Club and hobby drivers of small radio-controlled cars need a digital steering servo that turns the front wheels quickly and holds them against the track. It replaces worn servos in existing cars, so the mounts, horn, linkage and receiver plug are fixed.

The car runs on dry, dusty tracks at 0 to 40 °C. The driver corrects constantly, and wheels often jam against kerbs for a second or more. The car's linkage has a servo saver, which takes hard blows. A tug on the lead must not reach the electrical joints. The lead leaves low, at the output end.

This is a cheap product, and cost weighs heavily in every choice. The maker is a small-drives firm with moulding, machining and assembly shops. Its suppliers cover castings, pressings, sintered and cut gears, rubber, electronics and catalogue parts.

| Need | Target or limit |
|---|---|
| Volume | 100,000 a year |
| Stall torque at 6 V | 0.39 N m |
| Speed at 6 V | 60° in 0.10 s |
| Torque held for long | 0.13 N m |
| Controlled travel | 90° each way |
| Free play at the horn | 2° at most |
| Horn | 24-tooth spline, 5.76 mm over the tips; M2.5 screw; 15 mm arm |
| Push when fitting the horn | 100 N |
| Mounts | four 4.2 mm rubber mounts on 40 × 8 mm; output 8.1 mm from the pattern's middle, on its long centre line |
| Bay in the chassis | 35 × 16 mm, 22 mm deep below the mounting face |
| Room above the mounting face | 15 mm, horn spline included |
| Length overall, without lead | 50 mm |
| Mass with lead | 25 g at most |
| Supply | 4.8 to 6 V through a three-way 2.54 mm receiver plug, plus in the middle |
| Lead, case to plug tip | 130 mm or more |

# The design

## What the horn asks of the servo

At stall, the 15 mm horn pulls sideways with 0.39 / 0.015 = 26 N. Fitting it pushes down with 100 N. Sixty degrees in 0.10 s is 100 rpm.

A bought three-pole brushed motor, 12 × 10 × 12.5 mm, suits the bay and the price. It gives 26,000 rpm and 2.8 mN m at 6 V. Through 203:1, with 1.5% lost to drag, the horn's top speed is 26,000 × 0.985 / 203 = 126 rpm, or 756° a second.

The run-up from rest needs what this has over 100 rpm. The rotor, 2 g and 7.8 mm across, has an inertia of about 2 × 3.9² / 2 = 15.2 g mm². Its run-up costs 15.2 × 10⁻⁹ × 2,723 / 0.00271 = 0.0153 s, so 60° takes 60 / 756 + 0.0153 = 0.095 s. A motor of 20,600 rpm would only just reach 100 rpm, and take 0.112 s. The faster one has a fifth fewer turns of the same wire: the stall torque is the same, but the stall current is 1.4 A instead of 1.1.

I estimate the train's efficiency at 0.71 to 0.8, with another 3.2% lost in bridge and lead. Stall torque is then 0.0028 × 203 × 0.71 × 0.968 = 0.39 N m at the low end and 0.44 at the high end. Much more ratio would miss the speed and less would miss the torque, so friction has to stay low.

## Folding 203:1 into a 35 mm bay

| Option | Result |
|---|---|
| Every gear on its own axis, in a row | 3 × 7.2 + 9.3 mm of centres, plus half the motor (5) and half the output wheel (6.4), is 42 mm: too long |
| Three stages of 5.9:1 | The case limits the last wheel to about 6.2 mm pitch radius. An 8-tooth pinion then has module 0.26, with over twice the root stress of module 0.6 on the same face |
| Four stages, all at 7.2 mm centres | The third wheel (5.8 mm radius) runs into the output shaft (3.3 mm) |
| **Four stages on two pins, last centres 9.3 mm** | Fits, with 0.19 mm between third wheel and shaft |

The motor stands upright under a deck, at the end away from the output. The train climbs back and forth between a centre pin and an end pin directly above the motor.

| Stage | Teeth | Module | Centres | Working face |
|---|---|---|---|---|
| Motor to first gear | 9:63 | 0.2 | 7.2 | 0.7 |
| First to second | 9:39 | 0.3 | 7.2 | 1.25 |
| Second to third | 8:28 | 0.4 | 7.2 | 3.55 |
| Third to output | 11:21 | 0.6 | 9.3 | 3.5 |

The end pin cannot stand in the deck, because the motor's pinion is there. A hood over the pinion carries it instead, and the second gear is cupped to turn around the hood.

## Plastic teeth at their limit

The last mesh carries 390 N mm / 5.82 mm base radius = 67 N. I estimate up to 100 MPa at the tooth roots, notch included, and at the high estimate of 0.44 N m the last mesh could reach 113 MPa. That is too much for damp nylon with 30% glass, at about 110 MPa. The plastic gears are therefore moulded in nylon with 50% glass, about 150 MPa when damp at 23 °C and less when warm; it costs more, and the moulds allow for its different shrinkage. Whether the teeth then bear the servo's own stall, jam after jam, and the brass pinion the rub of more glass, is to be tested, and blows are left to the servo saver.

Steel would be safer. But the three compound gears hold about 0.7 cm³, so steel in the same sizes adds 0.7 × (7.85 − 1.56) = 4.4 g. That takes a 22 g servo past 25 g, and cut steel gears cost more.

The centre pin is loaded harder than it looks. At 0.39 N m, friction left out, the third gear's two meshes push it with 67 and 40 N. Across the line of centres these add up to 64 + 37 = 101 N, on a free span of 8.2 mm. As a point load this gives 101 × 5.8 × 2.4 / 8.2 = 171 N mm, or about 1,000 MPa in a 1.2 mm pin. Both pins are therefore hardened 420 dowels. These yield at about 1,400 MPa, but jams left and right reverse the bend, and the usual limit for endless reversals is about 700 MPa. The centre pin's fatigue life is therefore to be tested, and a thicker pin may be needed.

## Output shaft: bearings, feedback and stops

The bearings' middles are 9.25 mm apart. The upper bearing sees up to 58 N, when horn and gear loads push the same way. The lower sees up to 70 N, when they oppose each other and the upper has 29 N. Greased plain bushes at a friction of 0.15 would then cost 0.15 × (29 × 3 + 70 × 2.5) = 39 N mm, 10% of the torque. There is no such reserve, so two ball bearings earn their price.

The outer rings press onto crush ribs. The inner rings slide on, so no press-fit force passes through the balls.

A potentiometer directly below the output measures the angle without gear play in between. A Hall sensor would not wear, but adds a magnet and a dearer chip. The potentiometer's slit shaft springs against a slot in the gear.

A lug on the gear meets ribs in the cover at ±95°. That is 5° past the controlled range, and within the potentiometer's 220°.

## One deck to hold the centres

The meshes tolerate centres only 0.04 mm close and 0.07 mm wide. With a closed base, the deck would have to be a loose plate to let the motor in, adding a fit between train and cover. So the deck is one with the tub, and the base opens instead.

One moulding then places the motor's pilot, both pin feet and the lower bearing's post. Four tenons with 0.02 mm of play register the cover, which holds the pin tops and upper bearing. These seats have bands of their own, and the tools are tuned to them.

## Materials and processes

At 100,000 a year, moulds pay for themselves.

| Piece | Material | Process and what it asks |
|---|---|---|
| Tub, base lid, cover | PA6-GF30 | moulded; 0.5° draft, no slides |
| First, second, third gear | PA6-GF50 | moulded with both tooth sets in one mould half, so they run true; bores reamed |
| Output gear | PA6-GF50 | moulded, then tapped M2.5 |
| Motor pinion | brass C360 | drawn pinion rod, drilled, parted, reamed |
| Grommet | NBR | moulded, with a slide for the lead's slot |
| Label | PET | die cut, self-adhesive |
| Control board | FR4 | etched, placed, soldered, programmed |
| Motor, potentiometer, bearings, dowels, screws, plug, sealing grease | – | bought |

## Board and lead

The 14.4 × 12.2 mm board lies under the potentiometer, beside the motor. Ledges of the tub and posts of the lid hold it without screws. The potentiometer's legs solder straight into it, and two short wires reach the motor. No wire crosses a moving joint.

In a stall the controller cuts the drive back. At a third of the current, the motor's heat falls from 6 × 1.4 = 8.4 W to a ninth, 0.9 W.

The lead leaves through a flanged grommet in a notch that the lid closes.

## Assembly and repair

1. Press the pinion on the motor, and the bearings into output gear and cover.
2. Slide the first gear under the hood and push in both pins.
3. Put in motor and potentiometer from below. Screw the motor on from above, through the deck, and the potentiometer from below.
4. Add the second gear, output gear and third gear. Grease the tub's seam, then put on the cover.
5. Turn the base up, drop in the board with its lead, and solder.
6. Grease the lid's seam, fit the lid and drive the four case screws. Fill the gap round the shaft with grease, and stick on the label.

The same four screws hold cover and lid. With them out, the upper gears lift off. The first gear stays captive until the centre pin is pulled. Seams and shaft are greased afresh on closing.

## Check against the brief

| Target | Verdict |
|---|---|
| 0.39 N m | To be tested; estimate 0.39 to 0.44, no margin at the low end and less from a warm motor, so a stronger one may be needed; teeth at 113 of about 150 MPa at the high end |
| 60° in 0.10 s | To be tested; 0.095 s from rest by calculation |
| 0.13 N m held | To be tested for heat |
| 90° each way | Travel met, stops at 95°; the control program is to be tested |
| Play under 2° | To be tested; meshes give about 0.6°, about 1.4° with pins and bearings |
| Horn and screw | Met; 24 teeth, 5.76 mm, M2.5 thread 5.5 deep |
| 100 N push | To be tested, and doubtful; it passes through the small lower bearing's balls, rated under 200 N static, and a quarter to a half of that is the usual limit endways. Unless the bearing's maker allows 100 N, a larger bearing or a solid shoulder must take it |
| Mounts, output place | Met; 4.2 mm on 40 × 8 mm, output 8.1 mm from the middle |
| Bay | Met; 33.1 × 15 mm with grommet, 19.5 deep, in 35 × 16 × 22 |
| Above mounting face | Met; 13.1 mm of 15 |
| Length | Met; 45 mm of 50 |
| Mass | Met; 22 g of 25 |
| Supply and plug | Plug met, three-way at 2.54 mm, plus in the middle; running at 4.8 V to be tested |
| Lead | Met; about 150 mm against 130, leaving 2.9 mm above the base at the output end |
| Tug on the lead | To be tested |
| Constant corrections, jams | Life not shown; wear of brushes, potentiometer and teeth, and fatigue of the centre pin, to be tested |
| Dust, 0 to 40 °C | Both to be tested; only grease in the shaft's gap and the seams keeps dust out |
| 100,000 a year | Met in choice of process; capacity to be confirmed |
| Low cost | Not costed; parts and assembly have to be priced before release |

The teeth are the weak point: they will not survive endless stalls or hard blows without the servo saver. In a long stall the controller cuts the drive, so a lasting load well above 0.13 N m makes the output give way. Scatter in the seats may make about 1% of servos bind, so running current is checked at the end of the line and those that bind are rejected. The seats' zones let an axis stand 0.055 mm close, where the meshes allow 0.04, so the tools must be corrected on the first mouldings. Neither seam nor shaft has a rubber seal, and left open they would let fine dust in. The shaft's gap is (6.1 − 5.16) / 2 = 0.47 mm at its widest. Whether a stiff grease stays in it is to be tested; if not, the shaft needs a rubber seal. Gap and seams are filled with sealing grease, which takes next to nothing off the stall torque. The servo is not for wet running.

design.py (build123d, millimetres) builds the pieces and their assembly, and ends with product, the parts list, where each made piece names the folder of its shop programs. Its other words: bodies: what moves as one, the first standing still; joins: how the copies of a body hold; joints: a tree, each at 0 in the pose drawn; stops: copies that meet at the end of a range; couples: gears, screws, belts and cables; cables: drawn only; order: each copy with the way it comes from, and how far; show: about six seconds of the product at work; yearly: how many are made in a year; spec: the ratings, loads, sizes and flows of such a product; drives: what moves each axis; tools: tool points with their payload; tolerances: datums, sizes and fits that matter, by piece. Part 1 of 2:

FILE: design.py
"""Digital mini steering servo: 0.39 N m, 0.10 s for 60 degrees at 6 V, four spur stages, two ball bearings."""

import math
from collections import namedtuple

from build123d import *


# Case. Lid, tub and cover have their origin under the middle of the case.
CASE_L, CASE_W, CASE_H = 32.3, 15, 28.1
CORNER_R = 1
SEAM_Z = 15.7
FOOT_H, FOOT_SIZE = 0.2, 1.7
DRAFT = 0.5
WALL, TUB_WALL, ROOF, INNER_R = 0.9, 1.3, 1, 0.4
ROOM_L, ROOM_W = CASE_L - 2 * WALL, CASE_W - 2 * WALL
WELL_L, WELL_W = CASE_L - 2 * TUB_WALL, CASE_W - 2 * TUB_WALL
CEILING_Z = CASE_H - ROOF
DECK_Z, DECK_T = 14.4, 1.3  # the top of the tub's deck, sunk below the seam
WELL_Z = DECK_Z - DECK_T
LID_L, LID_W, LID_Z, FLOOR_Z, LID_LEAD_IN = 30.3, 13, 0.1, 1.3, 0.1  # the lid is set into the base
TENON_Y, TENON_H, TENON_PLAY = 2.2, 0.8, 0.02  # four tenons register the cover on the tub
LEAD_IN = 0.3
PLAY, RELIEF = 0.05, 0.1  # round spigots and pilots, and where faces must not rub
FLOAT = 0.15  # end play of gears and board, so that the case screws never clamp them
CRUSH, CRUSH_D, CRUSH_TIP, CRUSH_TAPER = 0.05, 0.6, 0.4, 20  # ribs that a pressed part flattens by 0.05 a side

# Cover
EAR_Z, EAR_T, EAR_SPAN = 19.5, 1.8, 45
EAR_ROOT, EAR_EDGE = 0.3, 0.2
MOUNT_X, MOUNT_Y, MOUNT_D, MOUNT_SLOT = 40, 8, 4.2, 2.6  # for mini-servo rubber mounts
SLOPE = 2
BEVEL_W, BEVEL_H = 0.8, 1
PAD_H, PAD_R, PAD_TIP_R, PAD_EDGE = 0.3, 6.1, 3.1, 0.2
LABEL_X, LABEL_L, LABEL_W, LABEL_R, LABEL_T = -9.2, 6.5, 11.2, 1, 0.2
LABEL_GAP, FRAME_W = 0.15, 0.6
SHAFT_HOLE_D = 6.1

# Axes, all upright on the long centre line
OUTPUT_X = 8.1
LAST_CENTRES, CENTRES = 9.3, 7.2
CENTRE_X = OUTPUT_X - LAST_CENTRES
MOTOR_X = CENTRE_X - CENTRES
TRAVEL, OVERTRAVEL = 90, 5  # the controller's range each way, and from there to the stops
STALL, HORN_L, HORN_PUSH = 0.39, 15, 100  # N m at 6 V; the usual horn, and the N of a thumb that presses it on

# Teeth: greased involutes with full round roots. The flank ends at foot_d; "turn" is the first tooth's place, in pitches from +x
# Contact ratios are 1.3, 1.26, 1.24 and 1.2. The centres may lie 0.04 close and 0.07 wide, so the seats have bands and the tools are tuned.
Teeth = namedtuple("Teeth", "module count shift tip_d foot_d turn")
PRESSURE_ANGLE, BACKLASH = 22.5, 0.03  # least backlash of a pair, in mm; the wheels' shifts add up to 0.02
PINION_0, WHEEL_1 = Teeth(0.2, 9, 0.65, 2.38, 1.6, 0), Teeth(0.2, 63, -0.71, 12.8, 12.03, 0)
PINION_1, WHEEL_2 = Teeth(0.3, 9, 0.15, 3.4, 2.47, 0), Teeth(0.3, 39, -0.23, 12.08, 11.07, 0)
PINION_2, WHEEL_3 = Teeth(0.4, 8, 0.33, 4.22, 2.92, 0), Teeth(0.4, 28, -0.36, 11.66, 10.43, 0.5)
PINION_3, WHEEL_4 = Teeth(0.6, 11, -0.07, 7.56, 6.07, 0), Teeth(0.6, 21, -0.38, 12.8, 11.6, 0)
RATIO_1, RATIO_2 = WHEEL_1.count / PINION_0.count, WHEEL_2.count / PINION_1.count
RATIO_3, RATIO_4 = WHEEL_3.count / PINION_2.count, WHEEL_4.count / PINION_3.count

# Levels of the train, from the deck up; a gear that rises by its float still clears the next level by 0.2
FACE_1, FACE_2, FACE_3, FACE_4 = 0.7, 1.25, 3.55, 3.5
LEVEL_GAP, GEAR_GAP = FLOAT + 0.2, 0.2  # between two levels, and between a gear and the tub
WHEEL_1_Z = DECK_Z + GEAR_GAP
WHEEL_2_Z = WHEEL_1_Z + FACE_1 + LEVEL_GAP
PINION_3_Z = WHEEL_2_Z + FACE_2 + LEVEL_GAP
WHEEL_4_TOP_Z = PINION_3_Z + FACE_4
WHEEL_3_Z = WHEEL_4_TOP_Z + LEVEL_GAP
TRAIN_TOP_Z = WHEEL_3_Z + FACE_3

# Gear pins: hardened dowels, captive between blind seats that are moulded to size. The gears' bores are cored small, then reamed
Pin = namedtuple("Pin", "x foot length")
CENTRE_PIN, END_PIN = Pin(CENTRE_X, 12.5, 14), Pin(MOTOR_X, 17.2, 10)
PIN_D, BORE_D, CORED_D, PIN_CHAMFER, PIN_BOSS_D = 1.2, 1.22, 1, 0.12, 3.4
PIN_SHORT = 0.2  # a pin may be so much short, and never long, so that it cannot hold the cover off its seam
HOOD_D, HOOD_FOOT_D, HOOD_ROOM_D, BUTTRESS_W = 3.9, 5.4, 2.8, 4.6
HOOD_ROOM_Z, HOOD_FOOT_Z, HOOD_TOP_Z = 15.8, 16, 19.4
GEAR_1_LIFT = SEAM_Z + PLAY - WHEEL_1_Z  # gear 1 comes in so high, over the tub's rim and under the hood
HOOD_ROOF_Z = WHEEL_1_Z + GEAR_1_LIFT + FACE_1 + RELIEF
HOOD_MOUTH = CENTRES - WHEEL_1.tip_d / 2 - GEAR_GAP  # from the motor's axis to the open side
DRUM_D, DRUM_WEB, HUB_D = 6.2, 0.9, 4.6
DISH_D, DISH_DEPTH = 6, 2
CENTRE_BOSS_Z, END_BOSS_Z = TRAIN_TOP_Z - DISH_DEPTH + FLOAT, TRAIN_TOP_Z + FLOAT

# Output
SPLINE_D, SPLINE_ROOT_D, SPLINE_TEETH = 5.76, 5.16, 24  # Hitec standard spline, 24 teeth
SPLINE_Z, SPLINE_TOP_Z = 27.8, 32.6
SPLINE_LAND = 0.2  # at tip and root, in pitches
SPLINE_CHAMFER = 0.35
HORN_SCREW_D, HORN_PITCH, HORN_THREAD, HORN_HOLE_DEPTH = 2.5, 0.45, 5.5, 7  # M2.5 horn screw

# Output bearings MR106 and MR85, the stop and the potentiometer's socket
Bearing = namedtuple("Bearing", "bore outside width ring balls")
UPPER, LOWER = Bearing(6, 10, 2.5, 0.5, 12), Bearing(5, 8, 2, 0.4, 13)
UPPER_Z, LOWER_Z = TRAIN_TOP_Z + LEVEL_GAP, 16
SHOULDER = 0.25  # what a shoulder covers of a bearing's ring
BEARING_RIBS, SEAT_FIT, CAGE_T = 6, 0.02, 0.3  # the outer rings are pressed in
JOURNAL_PLAY, OUTPUT_FLOAT = 0.01, 0.1  # the inner rings slide on, so that nothing is pressed through the balls
LUG_ANGLE, LUG_R, LUG_H = 40, 6.25, 3.2
STOP_ANGLE = 22
WEB_W = 6.1  # the web from the upper bearing's boss to the side walls; it runs into the stops
SOCKET_TOP_Z, SOCKET_W, SOCKET_LEAD_IN = 23, 2.9, 0.6

# Bands of the moulded seats, under and over the drawn size, and the zone in which their axes lie
PIN_PUSHED, PIN_SLIDING = (-0.035, 0.03), (-0.015, 0.05)  # in the tub, and in the cover
PILOT_BAND, JOURNAL_BAND, RING_BAND = (-0.06, 0.015), (-0.07, 0.01), (-0.05, 0.05)
SEAT_ZONE = 0.11

# Motor, a flat-sided 12 mm can; its bearing boss is a push fit in the deck, and fixes the first mesh
MOTOR_D, MOTOR_FLATS, MOTOR_L = 12, 10, 12.5
MOTOR_BOSS_D, MOTOR_BOSS_H = 4, 0.6
MOTOR_SHAFT_D, MOTOR_SHAFT_L = 1, 2
MOTOR_HOLES, MOTOR_END, MOTOR_CAN_T, MOTOR_GAP_D = 9, 1.6, 0.5, 8.2
MOTOR_THREAD, MOTOR_PITCH = 2.4, 0.35
MOTOR_TAB_Y, MOTOR_TAB_Z, MOTOR_TAB_L, TAB_W, TAB_T = 2, -11.3, 0.8, 1, 0.2
ARMATURE_D, ARMATURE_Z, ARMATURE_L, ARMATURE_SLOT, COMMUTATOR_D = 7.8, -2.6, 6.5, 1, 2.4
PINION_BORE_D, PINION_L, PINION_CHAMFER = 0.985, 1.3, 0.05
RIB_T, RIB_H = 0.8, 2
MOTOR_Z = DECK_Z - RIB_T
PINION_Z = MOTOR_Z + MOTOR_SHAFT_L - PINION_L

# Potentiometer. Its slit shaft springs against the socket's flats and slides there at 2 N; it has more end play than the output
POT_D, POT_H, POT_BASE_T, POT_ANGLE = 9.4, 3.6, 0.8, 220
POT_BOSS_D, POT_BOSS_H, POT_FLOAT = 4, 0.8, 0.2
POT_SHAFT_D, POT_FLATS, POT_SHAFT_L, POT_FLAT_L = 2.5, 1.5, 9, 4.5
POT_SLIT, POT_TIP_L, POT_SPRING = 0.4, 1.2, 0.04
POT_EAR_X, POT_EAR_Y, POT_EAR_D = -4.3, 4.3, 2.8
POT_LEG_W, POT_LEG_T, POT_LEG_OUT = 0.5, 0.3, 0.6
POT_ROOM_D, WIPER_D, POT_CLEAR_D = 8.4, 7.4, 2.9
POT_Z = WELL_Z - POT_H

# Screws
Screw = namedtuple("Screw", "d length head_d head_h point tip_d")
CASE_SCREW, POT_SCREW = Screw(1.4, 20, 2.5, 0.5, 0.5, 0.9), Screw(1.4, 4, 2.7, 1.16, 1.1, 0.3)
MOTOR_SCREW = Screw(1.6, 2.5, 2.8, 0.5, 0.2, 1.2)  # with a thread-locking patch
SCREW_X, SCREW_Y, SCREW_SEAT_Z, CASE_PITCH = 14, 5.4, 0.5, 0.45
CLEAR_D, PILOT_D, MOTOR_CLEAR_D = 1.5, 1.15, 1.8
PILOT_DEPTH, PILOT_CHAMFER = 8, 0.15
BOSS_R, TUNNEL_R = 1.4, 1.6

# Board, between ledges of the tub and posts of the lid
BOARD_L, BOARD_W, BOARD_T, BOARD_R = 14.4, 12.2, 0.8, 0.5
BOARD_X, BOARD_Z = 5.1, 6.6
LEDGE_L, LEDGE_Y, POST_SIZE = 1, 5, 1
GUIDE_T, GUIDE_RAMP = 1.2, 0.5
PAD_PITCH = 1.9
LEAD_PADS = [(5, side * PAD_PITCH) for side in (1, 0, -1)]  # signal, plus, ground; from the board's middle
MOTOR_PADS = [(-4.5, side * 3.95) for side in (1, -1)]
POT_PADS = [(-6.05, side * PAD_PITCH) for side in (1, 0, -1)]
LEAD_HOLE_D, WIRE_HOLE_D, LEG_HOLE_D = 0.8, 0.6, 0.8

# Lead, grommet and plug
LEAD_D, LEAD_Z = 1.3, 2.9
MOTOR_WIRE_D = 0.8
GROMMET_WALL, GROMMET_FLANGE, GROMMET_LIP, GROMMET_R = 0.8, 0.9, 0.6, 1
NOTCH_W, NOTCH_Z = 3 * LEAD_D + 2 * GROMMET_WALL, LEAD_Z + LEAD_D / 2 + GROMMET_WALL
GRIP_W, GRIP_H = 3 * LEAD_D - 0.3, LEAD_D - 0.3  # lead, notch and lid squeeze the grommet's wall by 20%
GROMMET_X, GROMMET_NECK = 14.9, 1.15
DROOP = [([21.5, -0.5, 2.5], [1, -0.06, -0.1]), ([33, -1.1, 1.4], [1, -0.05, -0.09]), ([48, -2.2, LEAD_D / 2], [1, -0.08, 0])]  # place, direction
LOOP_X, LOOP_Y, LOOP_R = 76, -4, 16  # the lead is 160 long
PLUG_L, PLUG_W, PLUG_T, PLUG_PITCH = 14, 7.8, 2.6, 2.54  # JR receiver plug
PLUG_X, PLUG_Y = 34, LOOP_Y - 2 * LOOP_R
PLUG_BEVEL, PLUG_MOUTH, LATCH_L, LATCH_W, FAN_L = 0.6, 0.9, 3, 1.2, 12
CONTACT_L, CONTACT_W, CONTACT_X, RECEIVER_PIN, CRIMP_L = 11, 1.6, 1, 0.64, 2.5


def polar(r, degrees):
    return r * math.cos(math.radians(degrees)), r * math.sin(math.radians(degrees))


def level(z):
    return Plane.XY.offset(z)


def lean(height):
    """What the draft takes from a width over that height."""
    return 2 * height * math.tan(math.radians(DRAFT))


def rod(d, z0, z1, at=((0, 0),), mode=Mode.ADD, taper=0):
    """Round bosses or holes in the part that is being built, from z0 to z1."""
    with BuildSketch(level(z0), mode=Mode.PRIVATE) as outline:
        with Locations(*at):
            Circle(d / 2)
    extrude(outline.sketch, amount=z1 - z0, taper=taper, mode=mode)


def mouth(d, z, way, size=LEAD_IN, at=((0, 0),)):
    """A lead-in chamfer on holes that start at z and run up (1) or down (-1)."""
    with Locations(*[(x, y, z + way * size / 2) for x, y in at]):
        Cone(d / 2 + size * (way > 0), d / 2 + size * (way < 0), size, mode=Mode.SUBTRACT)


def crush_ribs(z0, z1, at):
    """Round ribs from z0 to z1, where they taper to take the part that is pressed on."""
    tip = z1 - math.copysign(CRUSH_TIP, z1 - z0)
    rod(CRUSH_D, z0, tip, at)
    rod(CRUSH_D, tip, z1, at, taper=CRUSH_TAPER)


def ring_of(r):
    return [polar(r, k * 360 / BEARING_RIBS) for k in range(BEARING_RIBS)]


def pin_seat(pin, z, floor_z, lead_in):
    """A blind seat from its mouth at z to its floor."""
    rod(PIN_D, z, floor_z, [(pin.x, 0)], Mode.SUBTRACT)
    mouth(PIN_D, z, math.copysign(1, floor_z - z), lead_in, [(pin.x, 0)])


def gear_bore(z0, z1, reamed):
    rod(BORE_D if reamed else CORED_D, z0, z1, mode=Mode.SUBTRACT)
    if reamed:
        mouth(BORE_D, z0, 1, PIN_CHAMFER)


def bearing_seat(bearing, z, x=0):
    """A ribbed seat that opens downward at z; its shoulder clears the inner ring."""
    top, at = z + bearing.width, [(x, 0)]
    rod(bearing.outside - SEAT_FIT, z, top, at, Mode.SUBTRACT)
    mouth(bearing.outside - SEAT_FIT, z, 1, at=at)
    rod(bearing.outside - 4 * bearing.ring, z, top + RELIEF, at, Mode.SUBTRACT)
    crush_ribs(top, z + LEAD_IN, [(x + dx, dy) for dx, dy in ring_of((bearing.outside + CRUSH_D) / 2 - CRUSH)])


def circles(builder, d):
    return builder.edges().filter_by(GeomType.CIRCLE).filter_by(lambda edge: math.isclose(2 * edge.radius, d))


def sector(r0, r1, start, end):
    with BuildSketch(mode=Mode.PRIVATE) as outline:
        with BuildLine():
            ThreePointArc(polar(r1, start), polar(r1, (start + end) / 2), polar(r1, end))
            Line(polar(r1, end), polar(r0, end))
            ThreePointArc(polar(r0, end), polar(r0, (start + end) / 2), polar(r0, start))
            Line(polar(r0, start), polar(r1, start))
        make_face()
    return outline.sketch


def toothed(teeth, z):
    """The outline of a spur gear at height z. Inside the base circle the flanks are radial; one arc joins each to the next."""
    module, count, shift, tip_d, foot_d, turn = teeth
    angle, pitch = math.radians(PRESSURE_ANGLE), 360 / count
    base_r, foot_r, tip_r = module * count / 2 * math.cos(angle), foot_d / 2, tip_d / 2

    def roll(r):
        return math.acos(min(base_r / r, 1))

    def half_tooth(r):
        at_pitch = (math.pi / 2 + 2 * shift * math.tan(angle) - BACKLASH / 2 / module) / count
        return math.degrees(at_pitch + math.tan(angle) - angle - math.tan(roll(r)) + roll(r))

    half_gap = math.radians(pitch / 2 - half_tooth(foot_r))
    root_r = foot_r * (math.cos(roll(foot_r)) - math.sin(half_gap)) / math.cos(half_gap + roll(foot_r))
    radii = [foot_r + (tip_r - foot_r) * (k / 7) ** 1.5 for k in range(8)]
    rising = [polar(r, -half_tooth(r)) for r in radii]
    falling = [polar(r, half_tooth(r)) for r in reversed(radii)]
    with BuildSketch(level(z), mode=Mode.PRIVATE) as outline:
        with BuildLine(mode=Mode.PRIVATE) as tooth:
            Spline(*rising)
            ThreePointArc(rising[-1], (tip_r, 0), falling[0])
            Spline(*falling)
            ThreePointArc(falling[-1], polar(root_r, pitch / 2), polar(foot_r, pitch - half_tooth(foot_r)))
        make_face([edge.rotate(Axis.Z, (k + turn) * pitch) for k in range(count) for edge in tooth.edges()])
    return outline.sketch


def flatted(d, flats, z):
    """A round with two flats, at height z."""
    with BuildSketch(level(z), mode=Mode.PRIVATE) as outline:
        Circle(d / 2)
        Rectangle(flats, 2 * d, mode=Mode.INTERSECT)
    return outline.sketch


CORNERS = [(i * SCREW_X, j * SCREW_Y) for i in (-1, 1) for j in (-1, 1)]
MOTOR_SCREWS = [(MOTOR_X, j * MOTOR_HOLES / 2) for j in (-1, 1)]
POT_SCREWS = [(OUTPUT_X + POT_EAR_X, j * POT_EAR_Y) for j in (-1, 1)]
AT_OUTPUT, AT_CENTRE, AT_MOTOR = [(OUTPUT_X, 0)], [(CENTRE_X, 0)], [(MOTOR_X, 0)]
SEAM_L, SEAM_W = CASE_L - lean(EAR_Z - SEAM_Z), CASE_W - lean(EAR_Z - SEAM_Z)


def corner_posts(r, z):
    """Four posts that reach r past the case screws and run out into the corners."""
    size = 4 * r
    with BuildSketch(level(z), mode=Mode.PRIVATE) as outline:
        with GridLocations(2 * (SCREW_X - r) + size, 2 * (SCREW_Y - r) + size, 2, 2):
            RectangleRounded(size, size, r)
    return outline.sketch


def make_cover():
    with BuildPart() as cover:
        # Gear house with its bevelled edges, sloped end and rounded corners
        with BuildSketch(level(EAR_Z)):
            Rectangle(CASE_L, CASE_W)
        extrude(amount=CASE_H - EAR_Z, taper=DRAFT)
        top = cover.faces().sort_by(Axis.Z)[-1]
        chamfer(top.edges().filter_by(Axis.X), BEVEL_W, BEVEL_H, reference=top)
        with Locations(Location((-(CASE_L - lean(CASE_H - EAR_Z)) / 2, 0, CASE_H), (0, 45, 0))):
            Box(math.hypot(SLOPE, SLOPE), CASE_W, CASE_W, mode=Mode.SUBTRACT)
        corners = cover.edges().filter_by(lambda edge: edge.bounding_box().size.Z > BEVEL_H / 2)
        fillet([*corners, cover.edges().group_by(Axis.Z)[-1].sort_by(Axis.X)[-1]], CORNER_R)

        # Ears with open mounting holes, the bevel at their roots, and the skirt under them
        with BuildPart() as ears:
            with BuildSketch(level(EAR_Z)):
                RectangleRounded(EAR_SPAN, CASE_W, CORNER_R)
            extrude(amount=EAR_T, taper=DRAFT)
            fillet(ears.edges().group_by(Axis.Z)[-1], EAR_EDGE)
            with BuildSketch(level(EAR_Z)):
                with GridLocations(MOUNT_X, MOUNT_Y, 2, 2):
                    Circle(MOUNT_D / 2)
                with GridLocations(EAR_SPAN, MOUNT_Y, 2, 2):
                    Rectangle(EAR_SPAN - MOUNT_X, MOUNT_SLOT)
            extrude(amount=EAR_T, mode=Mode.SUBTRACT)
        with BuildPart():
            with BuildSketch(level(EAR_Z + EAR_T)):
                RectangleRounded(CASE_L + 2 * EAR_ROOT, CASE_W + 2 * EAR_ROOT, CORNER_R + EAR_ROOT)
            extrude(amount=2 * EAR_ROOT, taper=45)
            Box(EAR_SPAN, CASE_W - 2 * EAR_ROOT, 2 * CASE_H, mode=Mode.INTERSECT)
        with BuildSketch(level(EAR_Z)):
            RectangleRounded(CASE_L, CASE_W, CORNER_R)
        extrude(amount=SEAM_Z - EAR_Z, taper=DRAFT)

        # Teardrop pad over the output and the centre pin, and the label's frame
        with BuildPart() as relief:
            with BuildSketch(level(CASE_H)):
                tangent = math.degrees(math.acos((PAD_R - PAD_TIP_R) / LAST_CENTRES))
                wide, narrow = polar(PAD_R, 180 - tangent), polar(PAD_TIP_R, 180 - tangent)
                with BuildLine():
                    big = ThreePointArc((OUTPUT_X + wide[0], wide[1]), (OUTPUT_X + PAD_R, 0), (OUTPUT_X + wide[0], -wide[1]))
                    small = ThreePointArc((CENTRE_X + narrow[0], -narrow[1]), (CENTRE_X - PAD_TIP_R, 0), (CENTRE_X + narrow[0], narrow[1]))
                    Line(big @ 1, small @ 0)
                    Line(small @ 1, big @ 0)
                make_face()
                with Locations((LABEL_X, 0)):
                    out = LABEL_GAP + FRAME_W
                    RectangleRounded(LABEL_L + 2 * out, LABEL_W + 2 * out, LABEL_R + FRAME_W)
            extrude(amount=PAD_H)
            fillet(relief.edges().group_by(Axis.Z)[-1], PAD_EDGE)
            with BuildSketch(level(CASE_H)):
                with Locations((LABEL_X, 0)):
                    RectangleRounded(LABEL_L + 2 * LABEL_GAP, LABEL_W + 2 * LABEL_GAP, LABEL_R)
            extrude(amount=PAD_H, mode=Mode.SUBTRACT)

        # The gear room, less screw posts, bearing boss, roof ribs, pin bosses and the two stops
        with BuildPart(mode=Mode.SUBTRACT) as room:
            with BuildSketch(level(SEAM_Z)):
                Rectangle(ROOM_L, ROOM_W)
            extrude(amount=CEILING_Z - SEAM_Z, taper=DRAFT)
            chamfer(room.edges().group_by(Axis.Z)[-1].sort_by(Axis.X)[0], SLOPE - WALL / 2)
            fillet(room.edges().filter_by(Axis.X).group_by(Axis.Z)[-1], BEVEL_W)
            extrude(corner_posts(BOSS_R, SEAM_Z), amount=CEILING_Z - SEAM_Z, taper=-DRAFT, mode=Mode.SUBTRACT)
            with BuildSketch(level(UPPER_Z)):
                with Locations(*AT_OUTPUT):
                    Circle(UPPER.outside / 2 + WALL)
                    Rectangle(WEB_W, CASE_W)
                with Locations(*AT_CENTRE, *AT_MOTOR):
                    Rectangle(RIB_T, CASE_W)
                with Locations((MOTOR_X, 0)):
                    Rectangle(CASE_L, RIB_T, align=(Align.MIN, Align.CENTER))
            extrude(amount=CEILING_Z - UPPER_Z, mode=Mode.SUBTRACT)
            rod(PIN_BOSS_D, CENTRE_BOSS_Z, CEILING_Z, AT_CENTRE, Mode.SUBTRACT)
            rod(PIN_BOSS_D, END_BOSS_Z, CEILING_Z, AT_MOTOR, Mode.SUBTRACT)
            stop = TRAVEL + OVERTRAVEL + LUG_ANGLE / 2
            for start in (stop, -stop - STOP_ANGLE):
                rib = Pos(OUTPUT_X, 0, WHEEL_3_Z) * sector(UPPER.outside / 2 + LEAD_IN + PLAY, CASE_W, start, start + STOP_ANGLE)
                extrude(rib, amount=CEILING_Z - WHEEL_3_Z, dir=(0, 0, 1), mode=Mode.SUBTRACT)
        rod(SHAFT_HOLE_D, UPPER_Z, CASE_H + PAD_H, AT_OUTPUT, Mode.SUBTRACT)

        # Bearing seat, pin seats and the case screws' pilot holes
        bearing_seat(UPPER, UPPER_Z, OUTPUT_X)
        for pin, z in ((CENTRE_PIN, CENTRE_BOSS_Z), (END_PIN, END_BOSS_Z)):
            pin_seat(pin, z, pin.foot + pin.length + FLOAT, LEAD_IN)
        rod(PILOT_D, SEAM_Z, SEAM_Z + PILOT_DEPTH, CORNERS, Mode.SUBTRACT, DRAFT)
        mouth(PILOT_D - PLAY, SEAM_Z, 1, PILOT_CHAMFER, CORNERS)
    return cover.part


def notch(grow=0, bottom=0):
    """The outline of the lead's notch, across x."""
    with BuildSketch(Plane.YZ, mode=Mode.PRIVATE) as outline:
        with Locations((0, bottom)):
            Rectangle(NOTCH_W + 2 * grow, NOTCH_Z + grow - bottom, align=(Align.CENTER, Align.MIN))
        fillet(outline.vertices().group_by(Axis.Y)[-1], GROMMET_R + grow)
    return outline.sketch


def wall_ribs(x0, x1, z, inner_y=LEDGE_Y):
    """A rib from x0 to x1 on each side wall of the well, at height z."""
    with BuildSketch(level(z), mode=Mode.PRIVATE) as outline:
        with Locations(*[((x0 + x1) / 2, side * (CASE_W / 2 + inner_y) / 2) for side in (-1, 1)]):
            Rectangle(x1 - x0, CASE_W / 2 - inner_y)
    return outline.sketch


def lid_outline(grow, z):
    """Its corners are cut off through the case screws, whose heads bear half on the lid and half on the tub."""
    with BuildSketch(level(z), mode=Mode.PRIVATE) as outline:
        Rectangle(LID_L, LID_W)
        chamfer(outline.vertices(), LID_L / 2 - SCREW_X + LID_W / 2 - SCREW_Y)
        offset(amount=grow)
    return outline.sketch


def make_tub():
    with BuildPart() as tub:
        with BuildSketch(level(SEAM_Z)):
            RectangleRounded(SEAM_L, SEAM_W, CORNER_R)
        extrude(amount=-SEAM_Z, taper=DRAFT)

        # The base is set back between four corner feet
        with BuildSketch():
            Rectangle(CASE_L, CASE_W)
            with GridLocations(CASE_L, CASE_W, 2, 2):
                Rectangle(2 * FOOT_SIZE, 2 * FOOT_SIZE, mode=Mode.SUBTRACT)
        extrude(amount=FOOT_H, mode=Mode.SUBTRACT)

        # The lid's rebate with its lead-in, room for the screws' heads, and the lead's notch
        extrude(lid_outline(PLAY, 0), amount=FLOOR_Z, mode=Mode.SUBTRACT)
        extrude(lid_outline(PLAY + LID_LEAD_IN, 0), amount=SCREW_SEAT_Z, taper=12, mode=Mode.SUBTRACT)
        rod(CASE_SCREW.head_d + 2 * PLAY, 0, SCREW_SEAT_Z, CORNERS, Mode.SUBTRACT)
        rod(CLEAR_D, 0, FLOOR_Z, CORNERS, Mode.SUBTRACT)
        extrude(Pos(WELL_L / 2, 0, 0) * notch(), amount=2 * TUB_WALL, mode=Mode.SUBTRACT)

        # The well under the deck, less screw tunnels, the board's ledges and its two ramped guides, ribs and bosses
        front, back = BOARD_X - BOARD_L / 2, BOARD_X + BOARD_L / 2
        with BuildPart(mode=Mode.SUBTRACT) as well:
            with BuildSketch(level(WELL_Z)):
                Rectangle(WELL_L, WELL_W)
            extrude(amount=FLOOR_Z - WELL_Z, taper=-DRAFT)
            extrude(corner_posts(TUNNEL_R, WELL_Z), amount=FLOOR_Z + LEAD_IN - WELL_Z, taper=DRAFT, mode=Mode.SUBTRACT)
            extrude(corner_posts(TUNNEL_R - lean(WELL_Z) / 2, FLOOR_Z + LEAD_IN), amount=-LEAD_IN, taper=30, mode=Mode.SUBTRACT)
            for x0, x1 in ((front - RIB_T, front + LEDGE_L), (back - LEDGE_L, SCREW_X - CLEAR_D / 2)):
                extrude(wall_ribs(x0, x1, BOARD_Z + BOARD_T), amount=WELL_Z - BOARD_Z - BOARD_T, taper=-DRAFT, mode=Mode.SUBTRACT)
            with BuildPart(mode=Mode.SUBTRACT) as guides:
                face = front - FLOAT
                extrude(wall_ribs(face - GUIDE_T, face, FLOOR_Z), amount=WELL_Z - FLOOR_Z, taper=-DRAFT)
                ramps = guides.edges().filter_by(Axis.Y).group_by(Axis.Z)[0].group_by(Axis.X)[-1]
                chamfer(ramps, GUIDE_RAMP)
            with BuildSketch(level(WELL_Z)):
                with Locations((MOTOR_X + MOTOR_FLATS / 2 + RELIEF + RIB_T / 2, 0), (OUTPUT_X - POT_D / 2 - RELIEF - RIB_T / 2, 0)):
                    Rectangle(RIB_T, CASE_W)
            extrude(amount=-RIB_H, mode=Mode.SUBTRACT)
            rod(PIN_BOSS_D, CENTRE_PIN.foot - RIB_T, WELL_Z, AT_CENTRE, Mode.SUBTRACT)
            with BuildSketch(level(WELL_Z)):
                with Locations(*[(x, math.copysign(POT_EAR_Y + POT_EAR_D / 2, y)) for x, y in POT_SCREWS]):
                    SlotCenterToCenter(POT_EAR_D, POT_EAR_D, rotation=90)
                with Locations(*AT_OUTPUT):
                    Circle(POT_D / 2 + RELIEF, mode=Mode.SUBTRACT)
            extrude(amount=POT_Z + POT_BASE_T - WELL_Z, mode=Mode.SUBTRACT)

        # Over the deck: posts that the cover stands on, and beside each a tenon
        with BuildSketch(level(SEAM_Z)):
            Rectangle(ROOM_L, ROOM_W)
            add(corner_posts(BOSS_R + PLAY, 0), mode=Mode.SUBTRACT)
            with GridLocations(ROOM_L, 2 * SCREW_Y, 2, 2):
                Rectangle(2 * RIB_T, 2 * (SCREW_Y - TENON_Y), mode=Mode.SUBTRACT)
        extrude(amount=DECK_Z - SEAM_Z, mode=Mode.SUBTRACT)
        with BuildPart() as tenons:
            tenon_end = SCREW_Y - BOSS_R - TENON_PLAY
            with BuildSketch(level(SEAM_Z)):
                with GridLocations(ROOM_L - RIB_T - TENON_PLAY, TENON_Y + tenon_end, 2, 2):
                    Rectangle(RIB_T - TENON_PLAY, tenon_end - TENON_Y)
            extrude(amount=TENON_H)
            chamfer(tenons.edges().group_by(Axis.Z)[-1], LEAD_IN)

        # Post for the lower bearing, room for gear 1, and the boss that this runs on
        rod(LOWER.bore + 2 * SHOULDER, DECK_Z, LOWER_Z, AT_OUTPUT)
        rod(LOWER.bore - JOURNAL_PLAY, LOWER_Z, LOWER_Z + LOWER.width - RELIEF, AT_OUTPUT)
        chamfer(circles(tub, LOWER.bore - JOURNAL_PLAY).sort_by(Axis.Z)[-1], LEAD_IN)
        rod(WHEEL_1.tip_d + 2 * GEAR_GAP, DECK_Z, LOWER_Z, AT_CENTRE, Mode.SUBTRACT)
        rod(PIN_BOSS_D, DECK_Z, WHEEL_1_Z, AT_CENTRE)

        # Hood over the motor pinion, open toward gear 1 and buttressed from behind; it carries the end pin
        with BuildPart():
            rod(HOOD_FOOT_D, DECK_Z, HOOD_FOOT_Z, AT_MOTOR)
            rod(HOOD_D, HOOD_FOOT_Z, HOOD_TOP_Z, AT_MOTOR)
            with Locations((MOTOR_X, 0, DECK_Z)):
                Box(ROOM_L / 2 + MOTOR_X, BUTTRESS_W, WHEEL_2_Z - LEVEL_GAP - DECK_Z, align=(Align.MAX, Align.CENTER, Align.MIN))
                with Locations((HOOD_MOUTH, 0, 0)):
                    Box(HOOD_FOOT_D, HOOD_FOOT_D, HOOD_ROOF_Z - DECK_Z, align=(Align.MIN, Align.CENTER, Align.MIN), mode=Mode.SUBTRACT)
            rod(HOOD_ROOM_D, DECK_Z, HOOD_ROOM_Z, AT_MOTOR, Mode.SUBTRACT)

        # The motor's pocket, pilot and screw holes
        extrude(Pos(MOTOR_X, 0, 0) * flatted(MOTOR_D + 2 * RELIEF, MOTOR_FLATS + 2 * RELIEF, WELL_Z), amount=MOTOR_Z - WELL_Z, mode=Mode.SUBTRACT)
        rod(MOTOR_BOSS_D, MOTOR_Z, DECK_Z, AT_MOTOR, Mode.SUBTRACT)
        mouth(MOTOR_BOSS_D, MOTOR_Z, 1, PILOT_CHAMFER, AT_MOTOR)
        rod(MOTOR_CLEAR_D, MOTOR_Z, DECK_Z, MOTOR_SCREWS, Mode.SUBTRACT)

        # Pin seats, the potentiometer's pilot and screw holes, and the case screws' ways
        for pin, z in ((CENTRE_PIN, WHEEL_1_Z), (END_PIN, HOOD_TOP_Z)):
            pin_seat(pin, z, pin.foot, PILOT_CHAMFER)
        rod(POT_BOSS_D + PLAY, WELL_Z, WELL_Z + POT_BOSS_H + RELIEF, AT_OUTPUT, Mode.SUBTRACT)
        mouth(POT_BOSS_D + PLAY, WELL_Z, 1, at=AT_OUTPUT)
        rod(POT_CLEAR_D, WELL_Z, LOWER_Z + LOWER.width, AT_OUTPUT, Mode.SUBTRACT)
        rod(PILOT_D, POT_Z, DECK_Z, POT_SCREWS, Mode.SUBTRACT)
        rod(CLEAR_D, FLOOR_Z, SEAM_Z, CORNERS, Mode.SUBTRACT, -DRAFT)
    return tub.part


def make_lid():
    # Set into the base on a ledge, the screw tunnels and the board's guides; its tongue shuts the lead's notch
    with BuildPart() as lid:
        with BuildSketch(level(LID_Z)):
            add(lid_outline(0, 0))
            Rectangle((SEAM_L - lean(SEAM_Z)) / 2, NOTCH_W - 2 * PLAY, align=(Align.MIN, Align.CENTER))
        extrude(amount=FLOOR_Z - LID_Z)

        # Four posts keep the board on its ledges
        with BuildSketch(level(BOARD_Z - FLOAT)):
            with Locations((BOARD_X, 0)):
                with GridLocations(BOARD_L - POST_SIZE - 2 * FLOAT, 2 * LEDGE_Y + POST_SIZE, 2, 2):
                    Rectangle(POST_SIZE, POST_SIZE)
        extrude(amount=FLOOR_Z + FLOAT - BOARD_Z, taper=-DRAFT)

        # Room for the motor's end, sunk corners for the screws' heads, and their holes
        end_z = MOTOR_Z - MOTOR_L - RELIEF
        extrude(Pos(MOTOR_X, 0, 0) * flatted(MOTOR_D + 2 * RELIEF, MOTOR_FLATS + 2 * RELIEF, end_z), amount=FLOOR_Z, mode=Mode.SUBTRACT)
        extrude(corner_posts(CASE_SCREW.head_d / 2 + RELIEF, 0), amount=SCREW_SEAT_Z, mode=Mode.SUBTRACT)
        rod(CLEAR_D, 0, FLOOR_Z, CORNERS, Mode.SUBTRACT)
    return lid.part


def make_pinion():
    # Parted from drawn brass pinion rod, and pressed on the motor's shaft
    with BuildPart() as pinion:
        extrude(toothed(PINION_0, 0), amount=PINION_L)
        rod(PINION_BORE_D, 0, PINION_L, mode=Mode.SUBTRACT)
        mouth(PINION_BORE_D, 0, 1, PINION_CHAMFER)
    return pinion.part


def make_gear_1(reamed=True):
    # Low on the centre pin, driven by the motor pinion
    height = PINION_3_Z - WHEEL_1_Z
    with BuildPart() as gear:
        extrude(toothed(WHEEL_1, 0), amount=FACE_1)
        extrude(toothed(PINION_1, FACE_1), amount=height - FACE_1)
        gear_bore(0, height, reamed)
    return gear.part


def make_gear_2(reamed=True):
    # On the end pin, cupped over the tub's hood
    seat, neck, height = (z - WHEEL_2_Z for z in (HOOD_TOP_Z, WHEEL_3_Z - LEVEL_GAP, TRAIN_TOP_Z))
    with BuildPart() as gear:
        extrude(toothed(WHEEL_2, 0), amount=FACE_2)
        rod(DRUM_D, FACE_2, seat + DRUM_WEB)
        rod(HUB_D, seat + DRUM_WEB, neck)
        fillet(circles(gear, HUB_D).sort_by(Axis.Z)[0], INNER_R)
        fillet(circles(gear, DRUM_D).sort_by(Axis.Z)[0], INNER_R / 2)
        extrude(toothed(PINION_2, neck), amount=height - neck)
        rod(HOOD_FOOT_D + 2 * GEAR_GAP, 0, HOOD_FOOT_Z + GEAR_GAP - WHEEL_2_Z, mode=Mode.SUBTRACT)
        rod(HOOD_D + 2 * GEAR_GAP, 0, seat, mode=Mode.SUBTRACT)
        gear_bore(seat, height, reamed)
    return gear.part


def make_gear_3(reamed=True):
    # High on the centre pin, pinion downward; its wheel overlaps the output gear and is dished for the cover's boss
    step, height = WHEEL_3_Z - PINION_3_Z, TRAIN_TOP_Z - PINION_3_Z
    with BuildPart() as gear:
        extrude(toothed(PINION_3, 0), amount=step)
        extrude(toothed(WHEEL_3, step), amount=FACE_3)
        rod(DISH_D, height - DISH_DEPTH, height, mode=Mode.SUBTRACT)
        fillet(circles(gear, DISH_D).sort_by(Axis.Z)[0], INNER_R)
        gear_bore(0, height, reamed)
    return gear.part


def make_output_gear(tapped=True):
    """Wheel, stop lug, bearing seats and spline in one moulding; its origin is under the wheel."""
    wheel, seat, spline, top, socket = (z - LOWER_Z for z in (WHEEL_4_TOP_Z, UPPER_Z - OUTPUT_FLOAT, SPLINE_Z, SPLINE_TOP_Z, SOCKET_TOP_Z))
    pitch = 360 / SPLINE_TEETH
    with BuildPart() as gear:
        # Wheel, stop lug and the upper bearing's journal
        extrude(toothed(WHEEL_4, 0), amount=wheel)
        hub_d = UPPER.bore + 2 * SHOULDER + lean(seat - wheel)
        rod(hub_d, wheel, seat, taper=DRAFT)
        fillet(circles(gear, hub_d), INNER_R / 2)
        extrude(Pos(0, 0, wheel) * sector(UPPER.bore / 2, LUG_R, -LUG_ANGLE / 2, LUG_ANGLE / 2), amount=LUG_H, dir=(0, 0, 1))
        rod(UPPER.bore - JOURNAL_PLAY, seat, spline)
        chamfer(gear.edges().group_by(Axis.Z)[-1], RELIEF)

        # Spline with its chamfered end
        with BuildPart():
            with BuildSketch(level(spline)):
                steps = ((SPLINE_D, -SPLINE_LAND / 2), (SPLINE_D, SPLINE_LAND / 2), (SPLINE_ROOT_D, 0.5 - SPLINE_LAND / 2), (SPLINE_ROOT_D, 0.5 + SPLINE_LAND / 2))
                Polygon(*[polar(d / 2, (k + part) * pitch) for k in range(SPLINE_TEETH) for d, part in steps], align=None)
            extrude(amount=top - spline)
            with BuildSketch(Plane.XZ):
                edge = SPLINE_D / 2 - SPLINE_CHAMFER
                Polygon((edge, top), (SPLINE_D, top + edge - SPLINE_D), (SPLINE_D, top), align=None)
            revolve(axis=Axis.Z, mode=Mode.SUBTRACT)

        # Lower bearing's seat, and the slot in which the potentiometer's shaft slides
        bearing_seat(LOWER, 0)
        extrude(flatted(SOCKET_W, POT_FLATS, 0), amount=socket, mode=Mode.SUBTRACT)
        mouth(POT_FLATS + PLAY, LOWER.width + RELIEF, 1, SOCKET_LEAD_IN)

        # Horn screw's hole: cored, then tapped
        rod(HORN_SCREW_D - HORN_PITCH, top - HORN_HOLE_DEPTH, top, mode=Mode.SUBTRACT)
        if tapped:
            rod(HORN_SCREW_D, top - HORN_THREAD, top, mode=Mode.SUBTRACT)
    return gear.part


def make_board():
    # The bare board, with the holes of five wires and the potentiometer's legs
    with BuildPart() as board:
        with BuildSketch():
            RectangleRounded(BOARD_L, BOARD_W, BOARD_R)
        extrude(amount=BOARD_T)
        for d, pads in ((LEAD_HOLE_D, LEAD_PADS), (WIRE_HOLE_D, MOTOR_PADS), (LEG_HOLE_D, POT_PADS)):
            rod(d, 0, BOARD_T, pads, Mode.SUBTRACT)
    return board.part


def make_grommet():
    # Bonded on the lead. It slides into the tub's notch, where the lid squeezes it and its flanges take a pull
    bottom, down = FLOOR_Z - PLAY, Pos(0, 0, -LEAD_Z)
    with BuildPart() as grommet:
        extrude(down * notch(PLAY, bottom), amount=GROMMET_NECK)
        for x in (-GROMMET_FLANGE, GROMMET_NECK):
            extrude(Pos(x, 0, 0) * down * notch(GROMMET_LIP, bottom), amount=GROMMET_FLANGE)
        with BuildSketch(Plane.YZ):
            SlotOverall(GRIP_W, GRIP_H)
        extrude(amount=GROMMET_NECK + GROMMET_FLANGE, both=True, mode=Mode.SUBTRACT)
    return grommet.part


def make_label():
    with BuildPart() as label:
        with BuildSketch():
            RectangleRounded(LABEL_L, LABEL_W, LABEL_R)
        extrude(amount=LABEL_T)
    return label.part


# Bought parts


def make_dowel(pin):
    with BuildPart() as dowel:
        rod(PIN_D, 0, pin.length)
        chamfer(dowel.edges().filter_by(GeomType.CIRCLE), PIN_CHAMFER)
    return dowel.part


def make_motor():
    """Can with its two magnets, end cap and solder tabs; the front face is z = 0."""
    with BuildPart() as can:
        extrude(flatted(MOTOR_D, MOTOR_FLATS, 0), amount=-MOTOR_L)
        chamfer(can.edges().group_by(Axis.Z)[0], MOTOR_CAN_T)
        rod(MOTOR_BOSS_D, 0, MOTOR_BOSS_H)
        with BuildSketch(level(-MOTOR_END)):
            Circle(MOTOR_D / 2 - MOTOR_CAN_T)
            Rectangle(MOTOR_FLATS - 2 * MOTOR_CAN_T, MOTOR_FLATS / 2, mode=Mode.INTERSECT)
            Circle(MOTOR_GAP_D / 2)
        extrude(amount=2 * MOTOR_END - MOTOR_L, mode=Mode.SUBTRACT)
        rod(MOTOR_SHAFT_D + PLAY, -MOTOR_L + MOTOR_CAN_T, MOTOR_BOSS_H, mode=Mode.SUBTRACT)
        rod(MOTOR_SCREW.d, -MOTOR_THREAD, 0, [(0, y) for _, y in MOTOR_SCREWS], Mode.SUBTRACT)
        with Locations(*[(MOTOR_FLATS / 2, side * MOTOR_TAB_Y, MOTOR_TAB_Z) for side in (-1, 1)]):
            Box(MOTOR_TAB_L, TAB_W, TAB_T, align=(Align.MIN, Align.CENTER, Align.CENTER))
    return can.part


def make_rotor():
    """Three-pole armature with its commutator and shaft."""
    top, bottom = -MOTOR_END - PLAY, -MOTOR_L + MOTOR_END + PLAY
    with BuildPart() as rotor:
        with BuildSketch(level(ARMATURE_Z)):
            Circle(ARMATURE_D / 2)
            with PolarLocations(ARMATURE_D / 2, 3):
                SlotOverall(ARMATURE_D - COMMUTATOR_D - ARMATURE_SLOT, ARMATURE_SLOT, mode=Mode.SUBTRACT)
        extrude(amount=-ARMATURE_L)
        rod(COMMUTATOR_D, bottom, top)
        rod(MOTOR_SHAFT_D, -MOTOR_L + MOTOR_CAN_T + PLAY, MOTOR_SHAFT_L)
    return rotor.part


def make_potentiometer():
    """Cup on a base with two ears and three legs that are bent down into the board; the front face is z = 0."""
    ears = [(POT_EAR_X, side * POT_EAR_Y) for side in (-1, 1)]
    with BuildPart() as body:
        rod(POT_D, -POT_H, 0)
        rod(POT_BOSS_D, 0, POT_BOSS_H)
        with BuildSketch(level(-POT_H)):
            with Locations((POT_EAR_X, 0)):
                SlotCenterToCenter(2 * POT_EAR_Y, POT_EAR_D, rotation=90)
            Rectangle(-POT_EAR_X, 2 * POT_EAR_Y, align=(Align.MAX, Align.CENTER))
        extrude(amount=POT_BASE_T)
        for x, y in POT_PADS:
            with Locations((BOARD_X + x - OUTPUT_X - POT_LEG_T / 2, y, (POT_BASE_T + POT_LEG_T) / 2 - POT_H)):
                drop = POT_Z + (POT_BASE_T + POT_LEG_T) / 2 - BOARD_Z + POT_LEG_OUT
                Box(POT_D / 2, POT_LEG_W, POT_LEG_T, align=(Align.MIN, Align.CENTER, Align.MAX))
                Box(POT_LEG_T, POT_LEG_W, drop, align=(Align.MIN, Align.CENTER, Align.MAX))
        rod(POT_ROOM_D, POT_BASE_T - POT_H, -POT_BASE_T, mode=Mode.SUBTRACT)
        rod(POT_SHAFT_D + PLAY, -POT_BASE_T, POT_BOSS_H, mode=Mode.SUBTRACT)
        rod(CLEAR_D, -POT_H, POT_BASE_T - POT_H, ears, Mode.SUBTRACT)
    return body.part


def make_wiper():
    """The wiper's carrier and the shaft, whose flat-sided end is slit into two springy tongues."""
    tip_z, flat_z = POT_SHAFT_L - POT_TIP_L, POT_SHAFT_L - POT_FLAT_L
    with BuildPart() as shaft:
        rod(WIPER_D, POT_BASE_T - POT_H + POT_FLOAT, -POT_BASE_T - POT_FLOAT)
        rod(POT_SHAFT_D, -POT_BASE_T - POT_FLOAT, flat_z)
        extrude(flatted(POT_SHAFT_D, POT_FLATS - RELIEF, flat_z), amount=tip_z - flat_z)
        extrude(flatted(POT_SHAFT_D, POT_FLATS + 2 * POT_SPRING, tip_z), amount=POT_TIP_L)
        chamfer(shaft.edges().group_by(Axis.Z)[-1], LEAD_IN)
        with Locations((0, 0, flat_z)):
            Box(POT_SLIT, POT_SHAFT_D, POT_FLAT_L, align=(Align.CENTER, Align.CENTER, Align.MIN), mode=Mode.SUBTRACT)
    return shaft.part


def make_inner_ring(bearing):
    with BuildPart() as ring:
        rod(bearing.bore + 2 * bearing.ring, 0, bearing.width)
        rod(bearing.bore, 0, bearing.width, mode=Mode.SUBTRACT)
    return ring.part


def make_outer_ring(bearing):
    """With the balls and their cage."""
    middle, pitch_d = bearing.width / 2, (bearing.bore + bearing.outside) / 2 + PLAY
    ball_d = (bearing.outside - bearing.bore) / 2 - 2 * bearing.ring + PLAY / 2
    with BuildPart() as ring:
        rod(bearing.outside, 0, bearing.width)
        rod(bearing.outside - 2 * bearing.ring, 0, bearing.width, mode=Mode.SUBTRACT)
        with BuildSketch(level(middle)):
            Circle(bearing.outside / 2 - PLAY)
            Circle((pitch_d - CAGE_T) / 2, mode=Mode.SUBTRACT)
        extrude(amount=CAGE_T / 2, both=True)
        with Locations((0, 0, middle)):
            with PolarLocations(pitch_d / 2, bearing.balls):
                Sphere(ball_d / 2)
    return ring.part


def make_screw(size):
    """Pan head with a cross recess; the head bears on z = 0."""
    with BuildPart() as screw:
        rod(size.head_d, 0, size.head_h)
        fillet(screw.edges().group_by(Axis.Z)[-1], size.head_h / 2)
        rod(size.d, size.point - size.length, 0)
        with Locations((0, 0, size.point / 2 - size.length)):
            Cone(size.tip_d / 2, size.d / 2, size.point)
        with BuildSketch(level(size.head_h)):
            Rectangle(size.d, size.d / 4)
            Rectangle(size.d / 4, size.d)
        extrude(amount=-size.head_h / 2, mode=Mode.SUBTRACT)
    return screw.part


def make_plug():
    """Three-way housing with two bevelled corners; the receiver's pins enter at x = 0."""
    with BuildPart() as plug:
        Box(PLUG_L, PLUG_W, PLUG_T, align=(Align.MIN, Align.CENTER, Align.MIN))
        chamfer(plug.edges().filter_by(Axis.X).group_by(Axis.Z)[0], PLUG_BEVEL)
        with Locations(*[(0, side * PLUG_PITCH, PLUG_T / 2) for side in (-1, 0, 1)]):
            Box(2 * CONTACT_X, PLUG_MOUTH, PLUG_MOUTH, mode=Mode.SUBTRACT)
            with Locations((CONTACT_X, 0, 0)):
                Box(PLUG_L, CONTACT_W, CONTACT_W, align=(Align.MIN, Align.CENTER, Align.CENTER), mode=Mode.SUBTRACT)
            with Locations((PLUG_L / 2, 0, PLUG_T / 2)):
                Box(LATCH_L, LATCH_W, PLUG_T, mode=Mode.SUBTRACT)
    return plug.part


def make_contact():
    """Crimp socket for a 0.64 square pin."""
    with BuildPart() as contact:
        Box(CONTACT_L, CONTACT_W, CONTACT_W, align=(Align.MIN, Align.CENTER, Align.CENTER))
        Box(CONTACT_L / 2, RECEIVER_PIN, RECEIVER_PIN, align=(Align.MIN, Align.CENTER, Align.CENTER), mode=Mode.SUBTRACT)
        with Locations((CONTACT_L, 0, 0)):
            Cylinder(LEAD_D / 2, 2 * CRIMP_L, rotation=(0, 90, 0), mode=Mode.SUBTRACT)
    return contact.part


def lead_wire(side, pad, finish):
    """From its hole in the board, through the grommet and round a loop on the floor, into the plug."""
    y, floor, along, back = side * LEAD_D, LEAD_D / 2, [1, 0, 0], [-1, 0, 0]
    x, bend = BOARD_X + pad[0], BOARD_Z - LEAD_Z
    points = [
        ([x, pad[1], BOARD_Z], [0, 0, -1]),
        ([x + bend, y, LEAD_Z], along),
        ([GROMMET_X + GROMMET_NECK + GROMMET_FLANGE, y, LEAD_Z], along),
        *[([at[0], at[1] + y, at[2]], way) for at, way in DROOP],
        ([LOOP_X, LOOP_Y + y, floor], along),
        ([LOOP_X + LOOP_R + y, LOOP_Y - LOOP_R, floor], [0, -1, 0]),
        ([LOOP_X, PLUG_Y - y, floor], back),
        ([PLUG_X + PLUG_L + FAN_L, PLUG_Y - y, floor], back),
        ([PLUG_X + PLUG_L, PLUG_Y - side * PLUG_PITCH, PLUG_T / 2], back),
        ([PLUG_X + CONTACT_X + CONTACT_L - CRIMP_L, PLUG_Y - side * PLUG_PITCH, PLUG_T / 2], back),
    ]
    return {"d": LEAD_D, "finish": finish, "through": [["case", at, way] for at, way in points]}


def motor_wire(side, pad, finish):
    tab = [MOTOR_X + MOTOR_FLATS / 2 + MOTOR_TAB_L, side * MOTOR_TAB_Y, MOTOR_Z + MOTOR_TAB_Z]
    return {"d": MOTOR_WIRE_D, "finish": finish, "through": [["case", tab, [1, side * 0.8, 0]], ["case", [BOARD_X + pad[0], pad[1], BOARD_Z], [0, 0, 1]]]}

def low_head(name, screw, pitch):
    """A miniature screw; a negative pitch forms its own thread."""
    return {"bought": f"{name}{screw.d} x {screw.length}, low pan head {screw.head_d} x {screw.head_h}", "material": "steel", "finish": "zinc steel",
            "threads": [{"male": True, "d": screw.d, "pitch": pitch, "from": [0, 0, 0], "to": [0, 0, -screw.length]}]}


def held(x, d, z, band):
    """The tolerances of an upright round seat, named by a point on its skin."""
    return {"at": [x, d / 2, z], "size": list(band), "position": SEAT_ZONE}


def spindle(name, x, z, **more):
    return {"name": name, "type": "hinge", "on": "case", "moves": name, "at": [x, 0, z], "axis": [0, 0, 1], **more}


if __name__ == "__main__":
    case_screw, motor_screw, pot_screw = make_screw(CASE_SCREW), make_screw(MOTOR_SCREW), make_screw(POT_SCREW)
    contact = make_contact()
    assembly = Compound(children=[
        Location((0, 0, 0)) * make_tub(),  # Tub-1
        Location((0, 0, 0)) * make_lid(),  # Base lid-1
        Location((0, 0, 0)) * make_cover(),  # Cover-1
        Location((LABEL_X, 0, CASE_H)) * make_label(),  # Label-1
        Location((MOTOR_X, 0, MOTOR_Z)) * make_motor(),  # Motor-1
        Location((MOTOR_X, 0, MOTOR_Z)) * make_rotor(),  # Motor rotor-1
        Location((MOTOR_X, 0, PINION_Z)) * make_pinion(),  # Motor pinion-1
        Location((CENTRE_X, 0, CENTRE_PIN.foot)) * make_dowel(CENTRE_PIN),  # Centre pin-1
        Location((MOTOR_X, 0, END_PIN.foot)) * make_dowel(END_PIN),  # End pin-1
        Location((CENTRE_X, 0, WHEEL_1_Z)) * make_gear_1(),  # First gear-1
        Location((MOTOR_X, 0, WHEEL_2_Z)) * make_gear_2(),  # Second gear-1
        Location((CENTRE_X, 0, PINION_3_Z)) * make_gear_3(),  # Third gear-1
        Location((OUTPUT_X, 0, LOWER_Z)) * make_output_gear(),  # Output gear-1
        Location((OUTPUT_X, 0, LOWER_Z)) * make_inner_ring(LOWER),  # Lower bearing inner ring-1
        Location((OUTPUT_X, 0, LOWER_Z)) * make_outer_ring(LOWER),  # Lower bearing outer ring-1
        Location((OUTPUT_X, 0, UPPER_Z)) * make_inner_ring(UPPER),  # Upper bearing inner ring-1
        Location((OUTPUT_X, 0, UPPER_Z)) * make_outer_ring(UPPER),  # Upper bearing outer ring-1
        Location((OUTPUT_X, 0, WELL_Z)) * make_potentiometer(),  # Potentiometer-1
        Location((OUTPUT_X, 0, WELL_Z)) * make_wiper(),  # Potentiometer shaft-1
        Location((BOARD_X, 0, BOARD_Z)) * make_board(),  # Control board-1
        Location((GROMMET_X, 0, LEAD_Z)) * make_grommet(),  # Grommet-1
        Location((PLUG_X, PLUG_Y, 0)) * make_plug(),  # Plug-1
        *[Location((PLUG_X + CONTACT_X, PLUG_Y + side * PLUG_PITCH, PLUG_T / 2)) * contact for side in (-1, 0, 1)],  # Plug contact
        *[Location((x, y, DECK_Z)) * motor_screw for x, y in MOTOR_SCREWS],  # Motor screw
        *[Location((x, y, POT_Z), (180, 0, 0)) * pot_screw for x, y in POT_SCREWS],  # Potentiometer screw
        *[Location((x, y, SCREW_SEAT_Z), (180, 0, 0)) * case_screw for x, y in CORNERS],  # Case screw
    ])

MOTOR = "DC motor 12 x 10 x 12.5, three-pole, 6 V, 26000 rpm, 2.8 mN m and 1.4 A at stall"
POTENTIOMETER = f"servo potentiometer 5k, {POT_D} mm, {POT_ANGLE} degrees, slit shaft"
UPPER_BEARING, LOWER_BEARING = "ball bearing MR106 6x10x2.5", "ball bearing MR85 5x8x2"
PLUG = "receiver plug JR, 3 crimp sockets at 2.54 mm, 3 A"
UP, DOWN = [0, 0, 1], [0, 0, -1]
ON_SEAM = [0, (SEAM_W - WALL) / 2, SEAM_Z]
TUB_SEATS = [
    held(CENTRE_X, PIN_D, CENTRE_PIN.foot + LEAD_IN, PIN_PUSHED),
    held(OUTPUT_X, LOWER.bore - JOURNAL_PLAY, LOWER_Z + LOWER.width / 2, JOURNAL_BAND),
    held(MOTOR_X, PIN_D, (END_PIN.foot + HOOD_TOP_Z) / 2, PIN_PUSHED),
    held(MOTOR_X, MOTOR_BOSS_D, (MOTOR_Z + DECK_Z) / 2, PILOT_BAND),
]
COVER_SEATS = [
    held(CENTRE_X, PIN_D, (CENTRE_BOSS_Z + CEILING_Z) / 2, PIN_SLIDING),
    held(OUTPUT_X, UPPER.outside - SEAT_FIT, UPPER_Z + UPPER.width / 2, RING_BAND),
    held(MOTOR_X, PIN_D, (END_BOSS_Z + CEILING_Z) / 2, PIN_SLIDING),
]
OUTPUT_SEATS = [
    held(0, UPPER.bore - JOURNAL_PLAY, UPPER_Z + UPPER.width / 2 - LOWER_Z, JOURNAL_BAND),
    held(0, LOWER.outside - SEAT_FIT, LOWER.width / 2, RING_BAND),
]

product = {
    "name": "Digital mini steering servo",
    "yearly": 100000,
    "pieces": {
        "Tub": {"folder": "tub", "material": "PA6-GF30", "finish": "#3d3d3b plastic"},
        "Base lid": {"folder": "base_lid", "material": "PA6-GF30", "finish": "#3d3d3b plastic"},
        "Cover": {"folder": "cover", "material": "PA6-GF30", "finish": "#55585c plastic"},
        "Label": {"folder": "label", "material": "PET", "finish": "#22221f plastic"},
        "Motor pinion": {"folder": "motor_pinion", "material": "brass C360", "finish": "brass"},
        "First gear": {"folder": "first_gear", "material": "PA6-GF50", "finish": "black plastic"},
        "Second gear": {"folder": "second_gear", "material": "PA6-GF50", "finish": "black plastic"},
        "Third gear": {"folder": "third_gear", "material": "PA6-GF50", "finish": "black plastic"},
        "Output gear": {"folder": "output_gear", "material": "PA6-GF50", "finish": "#1c1a17 plastic"},
        "Control board": {"folder": "control_board", "material": "FR4", "finish": "green plastic"},
        "Grommet": {"folder": "grommet", "material": "rubber NBR", "finish": "black rubber"},
        "Motor": {"bought": MOTOR, "material": "steel", "finish": "zinc steel", "grams": 5,
                  "threads": [{"male": False, "d": MOTOR_SCREW.d, "pitch": MOTOR_PITCH, "from": [0, y, 0], "to": [0, y, -MOTOR_THREAD]} for _, y in MOTOR_SCREWS]},
        "Motor rotor": {"bought": MOTOR, "material": "steel", "finish": "copper", "grams": 2},
        "Potentiometer": {"bought": POTENTIOMETER, "material": "bakelite", "finish": "#2f7d4f plastic", "grams": 0.6},
        "Potentiometer shaft": {"bought": POTENTIOMETER, "material": "brass", "finish": "brass", "grams": 0.4},
        "Upper bearing inner ring": {"bought": UPPER_BEARING, "material": "bearing steel 100Cr6", "finish": "steel", "grams": 0.2},
        "Upper bearing outer ring": {"bought": UPPER_BEARING, "material": "bearing steel 100Cr6", "finish": "steel", "grams": 0.4},
        "Lower bearing inner ring": {"bought": LOWER_BEARING, "material": "bearing steel 100Cr6", "finish": "steel", "grams": 0.1},
        "Lower bearing outer ring": {"bought": LOWER_BEARING, "material": "bearing steel 100Cr6", "finish": "steel", "grams": 0.2},
        "Plug": {"bought": PLUG, "material": "PBT-GF30", "finish": "black plastic", "grams": 0.25},
        "Plug contact": {"bought": PLUG, "material": "brass C260", "finish": "gold", "grams": 0.07},
        "Centre pin": {"bought": f"dowel pin {PIN_D} x {CENTRE_PIN.length}, hardened and ground, length +0/-{PIN_SHORT}", "material": "stainless steel 420", "finish": "stainless steel"},
        "End pin": {"bought": f"dowel pin {PIN_D} x {END_PIN.length}, hardened and ground, length +0/-{PIN_SHORT}", "material": "stainless steel 420", "finish": "stainless steel"},
        "Motor screw": low_head("screw M", MOTOR_SCREW, MOTOR_PITCH),
        "Potentiometer screw": {"bought": f"TAPPING {POT_SCREW.d}x{POT_SCREW.length}"},
        "Case screw": low_head("thread-forming screw ", CASE_SCREW, -CASE_PITCH),
    },
    "bodies": {
        "case": ["Tub-1"],
        "output": ["Output gear-1", "Upper bearing inner ring-1", "Lower bearing outer ring-1", "Potentiometer shaft-1"],
        "third gear": ["Third gear-1"],
        "second gear": ["Second gear-1"],
        "first gear": ["First gear-1"],
        "rotor": ["Motor rotor-1", "Motor pinion-1"],
    },
